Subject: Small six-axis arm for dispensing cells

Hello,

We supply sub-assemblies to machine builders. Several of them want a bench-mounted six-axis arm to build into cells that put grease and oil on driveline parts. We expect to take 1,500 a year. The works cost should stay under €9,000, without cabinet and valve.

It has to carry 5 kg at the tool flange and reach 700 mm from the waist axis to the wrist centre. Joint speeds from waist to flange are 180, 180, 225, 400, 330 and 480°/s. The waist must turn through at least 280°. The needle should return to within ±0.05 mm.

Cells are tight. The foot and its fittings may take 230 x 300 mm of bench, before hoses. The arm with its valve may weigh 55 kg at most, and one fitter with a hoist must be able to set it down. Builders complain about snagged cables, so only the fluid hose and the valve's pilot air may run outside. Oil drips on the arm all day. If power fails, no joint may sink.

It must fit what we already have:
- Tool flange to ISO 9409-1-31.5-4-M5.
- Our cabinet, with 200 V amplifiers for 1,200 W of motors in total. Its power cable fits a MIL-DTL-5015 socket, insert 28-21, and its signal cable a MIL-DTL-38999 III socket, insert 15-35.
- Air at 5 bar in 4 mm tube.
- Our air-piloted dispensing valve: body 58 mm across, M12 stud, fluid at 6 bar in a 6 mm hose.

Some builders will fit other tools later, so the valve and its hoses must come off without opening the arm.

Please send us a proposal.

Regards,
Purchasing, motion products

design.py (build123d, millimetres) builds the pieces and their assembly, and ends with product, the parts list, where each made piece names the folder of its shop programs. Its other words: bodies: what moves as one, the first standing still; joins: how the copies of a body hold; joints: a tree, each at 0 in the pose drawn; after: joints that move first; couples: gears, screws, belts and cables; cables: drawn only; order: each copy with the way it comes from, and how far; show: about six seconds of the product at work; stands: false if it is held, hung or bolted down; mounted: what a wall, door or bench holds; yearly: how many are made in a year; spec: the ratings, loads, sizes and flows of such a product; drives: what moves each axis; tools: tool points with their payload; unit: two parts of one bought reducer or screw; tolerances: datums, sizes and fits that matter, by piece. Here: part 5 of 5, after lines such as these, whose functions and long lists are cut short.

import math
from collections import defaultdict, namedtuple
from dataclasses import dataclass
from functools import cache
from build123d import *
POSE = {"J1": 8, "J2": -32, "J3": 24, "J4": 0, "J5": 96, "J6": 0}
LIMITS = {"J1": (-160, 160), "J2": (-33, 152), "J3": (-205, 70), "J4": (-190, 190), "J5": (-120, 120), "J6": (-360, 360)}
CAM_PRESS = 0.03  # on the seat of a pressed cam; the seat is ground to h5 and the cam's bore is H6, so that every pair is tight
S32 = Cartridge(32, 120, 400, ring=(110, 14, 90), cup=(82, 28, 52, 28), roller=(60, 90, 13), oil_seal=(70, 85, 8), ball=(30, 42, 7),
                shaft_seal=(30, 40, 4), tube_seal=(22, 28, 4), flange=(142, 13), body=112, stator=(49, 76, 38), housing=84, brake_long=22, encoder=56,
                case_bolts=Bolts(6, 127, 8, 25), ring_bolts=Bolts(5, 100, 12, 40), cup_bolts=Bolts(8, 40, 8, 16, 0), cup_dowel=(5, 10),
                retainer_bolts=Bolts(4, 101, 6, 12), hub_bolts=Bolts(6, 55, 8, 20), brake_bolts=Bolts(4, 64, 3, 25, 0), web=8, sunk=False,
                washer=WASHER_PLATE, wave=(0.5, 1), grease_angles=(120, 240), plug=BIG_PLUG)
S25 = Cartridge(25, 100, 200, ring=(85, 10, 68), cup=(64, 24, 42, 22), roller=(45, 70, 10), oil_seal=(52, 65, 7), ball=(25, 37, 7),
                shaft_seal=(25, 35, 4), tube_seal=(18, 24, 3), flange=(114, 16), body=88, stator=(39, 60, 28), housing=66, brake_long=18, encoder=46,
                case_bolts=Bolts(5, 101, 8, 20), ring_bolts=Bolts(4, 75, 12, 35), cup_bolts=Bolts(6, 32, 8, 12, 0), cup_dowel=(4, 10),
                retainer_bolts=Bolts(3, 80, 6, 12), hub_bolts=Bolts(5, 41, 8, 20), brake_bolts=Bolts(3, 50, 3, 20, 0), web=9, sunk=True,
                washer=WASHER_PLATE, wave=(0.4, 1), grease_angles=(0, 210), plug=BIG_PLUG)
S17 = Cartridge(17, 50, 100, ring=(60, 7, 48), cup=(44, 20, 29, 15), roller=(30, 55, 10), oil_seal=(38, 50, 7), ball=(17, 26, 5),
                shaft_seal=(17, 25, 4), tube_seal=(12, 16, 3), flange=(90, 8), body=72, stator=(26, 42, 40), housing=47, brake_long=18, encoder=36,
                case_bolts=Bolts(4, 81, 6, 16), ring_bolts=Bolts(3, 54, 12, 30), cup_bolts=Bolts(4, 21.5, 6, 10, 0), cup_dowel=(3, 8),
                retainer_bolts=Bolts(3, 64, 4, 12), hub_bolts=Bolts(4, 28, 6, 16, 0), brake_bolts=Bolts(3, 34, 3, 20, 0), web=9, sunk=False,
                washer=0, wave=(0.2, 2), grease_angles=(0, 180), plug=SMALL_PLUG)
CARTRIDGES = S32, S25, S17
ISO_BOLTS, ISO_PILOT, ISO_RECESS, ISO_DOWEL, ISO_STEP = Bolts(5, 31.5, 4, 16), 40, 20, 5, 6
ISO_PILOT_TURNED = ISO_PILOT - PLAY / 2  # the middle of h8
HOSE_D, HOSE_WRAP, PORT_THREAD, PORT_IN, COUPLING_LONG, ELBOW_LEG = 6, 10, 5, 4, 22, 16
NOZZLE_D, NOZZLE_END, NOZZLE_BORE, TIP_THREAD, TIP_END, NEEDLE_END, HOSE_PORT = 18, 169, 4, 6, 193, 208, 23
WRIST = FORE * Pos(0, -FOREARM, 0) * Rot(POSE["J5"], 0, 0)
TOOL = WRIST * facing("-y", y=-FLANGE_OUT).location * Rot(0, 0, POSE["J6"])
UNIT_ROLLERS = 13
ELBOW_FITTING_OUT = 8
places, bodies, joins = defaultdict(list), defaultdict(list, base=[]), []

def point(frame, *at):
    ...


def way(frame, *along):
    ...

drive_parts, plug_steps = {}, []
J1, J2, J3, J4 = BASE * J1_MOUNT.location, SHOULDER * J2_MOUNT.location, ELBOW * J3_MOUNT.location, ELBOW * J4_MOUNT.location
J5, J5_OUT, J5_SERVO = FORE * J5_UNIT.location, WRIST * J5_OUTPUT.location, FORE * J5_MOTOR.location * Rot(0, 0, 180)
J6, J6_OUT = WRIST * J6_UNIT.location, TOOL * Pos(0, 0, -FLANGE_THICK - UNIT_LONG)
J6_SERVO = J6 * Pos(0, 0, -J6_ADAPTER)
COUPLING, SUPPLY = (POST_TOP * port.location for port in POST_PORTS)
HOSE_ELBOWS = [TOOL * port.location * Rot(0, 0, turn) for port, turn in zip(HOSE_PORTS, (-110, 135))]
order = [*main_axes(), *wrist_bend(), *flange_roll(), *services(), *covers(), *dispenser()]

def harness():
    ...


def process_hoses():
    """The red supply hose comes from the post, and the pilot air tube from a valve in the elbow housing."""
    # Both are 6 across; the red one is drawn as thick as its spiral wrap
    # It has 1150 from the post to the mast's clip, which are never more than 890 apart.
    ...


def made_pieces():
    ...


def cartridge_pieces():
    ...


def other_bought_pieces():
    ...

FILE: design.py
def hinge(name, on, moves, frame, axis=(0, 0, 1)):
    joint = {"name": name, "type": "hinge", "on": on, "moves": moves, "at": point(frame, 0, 0, 0), "axis": way(frame, *axis)}
    return joint | ({"range": [limit - POSE[name] for limit in LIMITS[name]]} if name in LIMITS else {})


def at_rollers(frame, s):
    return frame * Pos(0, 0, s.roller_at + s.roller[2] / 2)


product = {
    "name": "Six-axis bench robot with dispenser",
    "yearly": 1500,
    "pieces": made_pieces() | cartridge_pieces() | other_bought_pieces(),
    "bodies": dict(bodies),
    "joins": joins,

    "joints": [
        hinge("J1", "base", "shoulder", at_rollers(J1, S32)), hinge("J2", "shoulder", "upper arm", at_rollers(J2, S32)),
        # As on any arm, the controller keeps the links and what they carry apart. While the hose mast is fitted, it ends J3's backward
        # travel at -130 with J2 at 10, at -145 with J2 at 30 and at -155 from 70 on, and it keeps J4 and J6 within 180 for the hoses.
        hinge("J3", "upper arm", "elbow", at_rollers(J3, S25)) | {"after": {"J2": 90 - POSE["J2"], "J5": -POSE["J5"]}},
        hinge("J4", "elbow", "forearm", at_rollers(J4, S17)),
        hinge("J5", "forearm", "wrist", WRIST, (1, 0, 0)), hinge("J6", "wrist", "flange", J6 * Pos(0, 0, UNIT_ROLLERS)),
        hinge("J1 rotor", "base", "J1 rotor", J1), hinge("J2 rotor", "shoulder", "J2 rotor", J2), hinge("J3 rotor", "elbow", "J3 rotor", J3),
        hinge("J4 rotor", "elbow", "J4 rotor", J4), hinge("J5 input", "forearm", "J5 input", J5, (0, 0, -1)),
        hinge("J5 rotor", "forearm", "J5 rotor", J5_SERVO), hinge("J6 rotor", "wrist", "J6 rotor", J6_SERVO),
    ],
    "couples": [
        *({"follows": follows, "drive": follows[:2], "ratio": ratio, "between": drive_parts[follows[:2]]["between"], "unit": True}
          for follows, ratio in (("J1 rotor", -S32.ratio), ("J2 rotor", -S32.ratio), ("J3 rotor", S25.ratio), ("J4 rotor", -S17.ratio), ("J5 input", -50), ("J6 rotor", -50))),
        {"follows": "J5 rotor", "drive": "J5 input", "between": ["Motor pulley-1", "Input pulley-1"], "belt": "Belt-1"},
    ],
    # Motor torque x ratio x 0.75, or the reducer's own rating where that is less. The wrist's brakes hold 25 N m at J5 and 16 at J6.
    # J1, J2, J3 and J5 meet their buffers about a degree past both limits; the other limits are the controller's.
    "drives": [{"joint": joint, "by": drive_parts[joint]["by"], "rated": rated, "peak": peak, "speed": speed, "brake": True}
               for joint, rated, peak, speed in (("J1", 114, 340, 180), ("J2", 114, 340, 180), ("J3", 48, 143, 225),
                                                 ("J4", 12, 34, 400), ("J5", 7, 23, 330), ("J6", 6, 18, 480))],
    "tools": [{"on": "Tool flange-1", "at": point(TOOL, 0, 0, 0), "payload_kg": 5}],
    # Rails, all from the cabinet through the sockets on the base:
    #   motor phases, 200 V three-phase from six amplifiers: J1, J2 2.6 A (8 A peak), J3 1.5 A (4.5), J4 0.9 A (2.7), J5, J6 0.6 A (1.8)
    #   brakes, 24 V 1.9 A from the brake relay; tool socket and valves, 24 V 2 A; encoders, 5 V 0.6 A; backup, 6 V 0.1 mA from the four cells
    # Each motor, with its brake and earth: an orange lead from the power socket to its latched plug, in which two empty ways part the phases
    # from the brake's pair; inside J1 to J4, a tail to the stator. A lead is loose, fine-stranded ETFE cores in a braided sleeve, so that it twists:
    # phases and earth are 0.75 mm2 on J1 and J2, 0.5 on J3 and 0.2 on J4 to J6.
    # Each encoder: a green lead from its socket on the encoder board, which the grey lead joins to the signal socket.
    # Valves and tool socket: a grey lead from the signal socket, and the blue air tube. One valve pilots the dispenser; the other's port is plugged.
    # Earth, 1 mm2: from the power socket to its stud; from there to the base's earth screw, and from screw to screw through shoulder, upper arm,
    # elbow housing, forearm and wrist housing, 0.04 ohm to the last.
    # Leads are threaded bare, their contacts clicked into the plugs outside the castings, and the plugs then pushed home.
    # The cabinet's breaker and amplifiers guard the phases, and its fuse the 24 V; the board fuses the 5 V and limits the cells to 27 mA.
    # The stop buttons, enabling switch and fence input are in the cabinet and pendant; they drop the contactors and the brake relay.
    "cables": harness() + process_hoses(),
    "order": order,
    "show": [
        {"move": {"J1": -25, "J2": 55, "J3": -30, "J5": -23}, "seconds": 1.3},
        {"move": {"J2": 64, "J3": -30, "J5": -32}, "seconds": 0.5},
        {"move": {"J2": 55, "J3": -30, "J5": -23}, "seconds": 0.5},
        {"move": {"J1": 25, "J4": 35, "J6": 60}, "seconds": 1.1},
        {"move": {"J1": 10, "J2": 94, "J3": -92, "J4": 0, "J5": 0, "J6": -30}, "seconds": 1.3},
        {"move": {"J1": 0, "J2": 0, "J3": 0, "J6": 0}, "seconds": 1.5},
    ],
    "tolerances": {"Tool flange": {"features": [{"at": [ISO_PILOT_TURNED / 2, 0, -ISO_STEP / 2], "size": "js8"}, {"at": [ISO_RECESS / 2, 0, -ISO_STEP / 2], "size": "H7"}]},
                   **{f"Motor shaft {s.size}": {"features": [{"at": [0, (s.shaft_tail + CAM_PRESS) / 2, 0], "size": "h5"}]} for s in CARTRIDGES}},
    "stands": False,
    "mounted": ["Base-1"],
    "spec": {"grams": 46000,  # the arm's 45 kg, and 1 kg of dispenser, mast and post
             "volts": 200, "watts": 1200, "mates": [["Tool flange-1", "PCD 31.5"]],
             # The dispenser's own needle opens and shuts this passage by pilot air; it is drawn open
             "flows": [{"of": "oil", "bar": 6, "in": point(HOSE_ELBOWS[0], 0, 14, ELBOW_FITTING_OUT), "out": point(TOOL, 0, 0, NEEDLE_END - 1), "bore": 1.5},
                       {"of": "oil", "bar": 6, "in": point(SUPPLY, 0, 0, COUPLING_LONG - 2), "out": point(COUPLING, 0, 0, COUPLING_LONG - 2), "bore": 1.5}]},
}
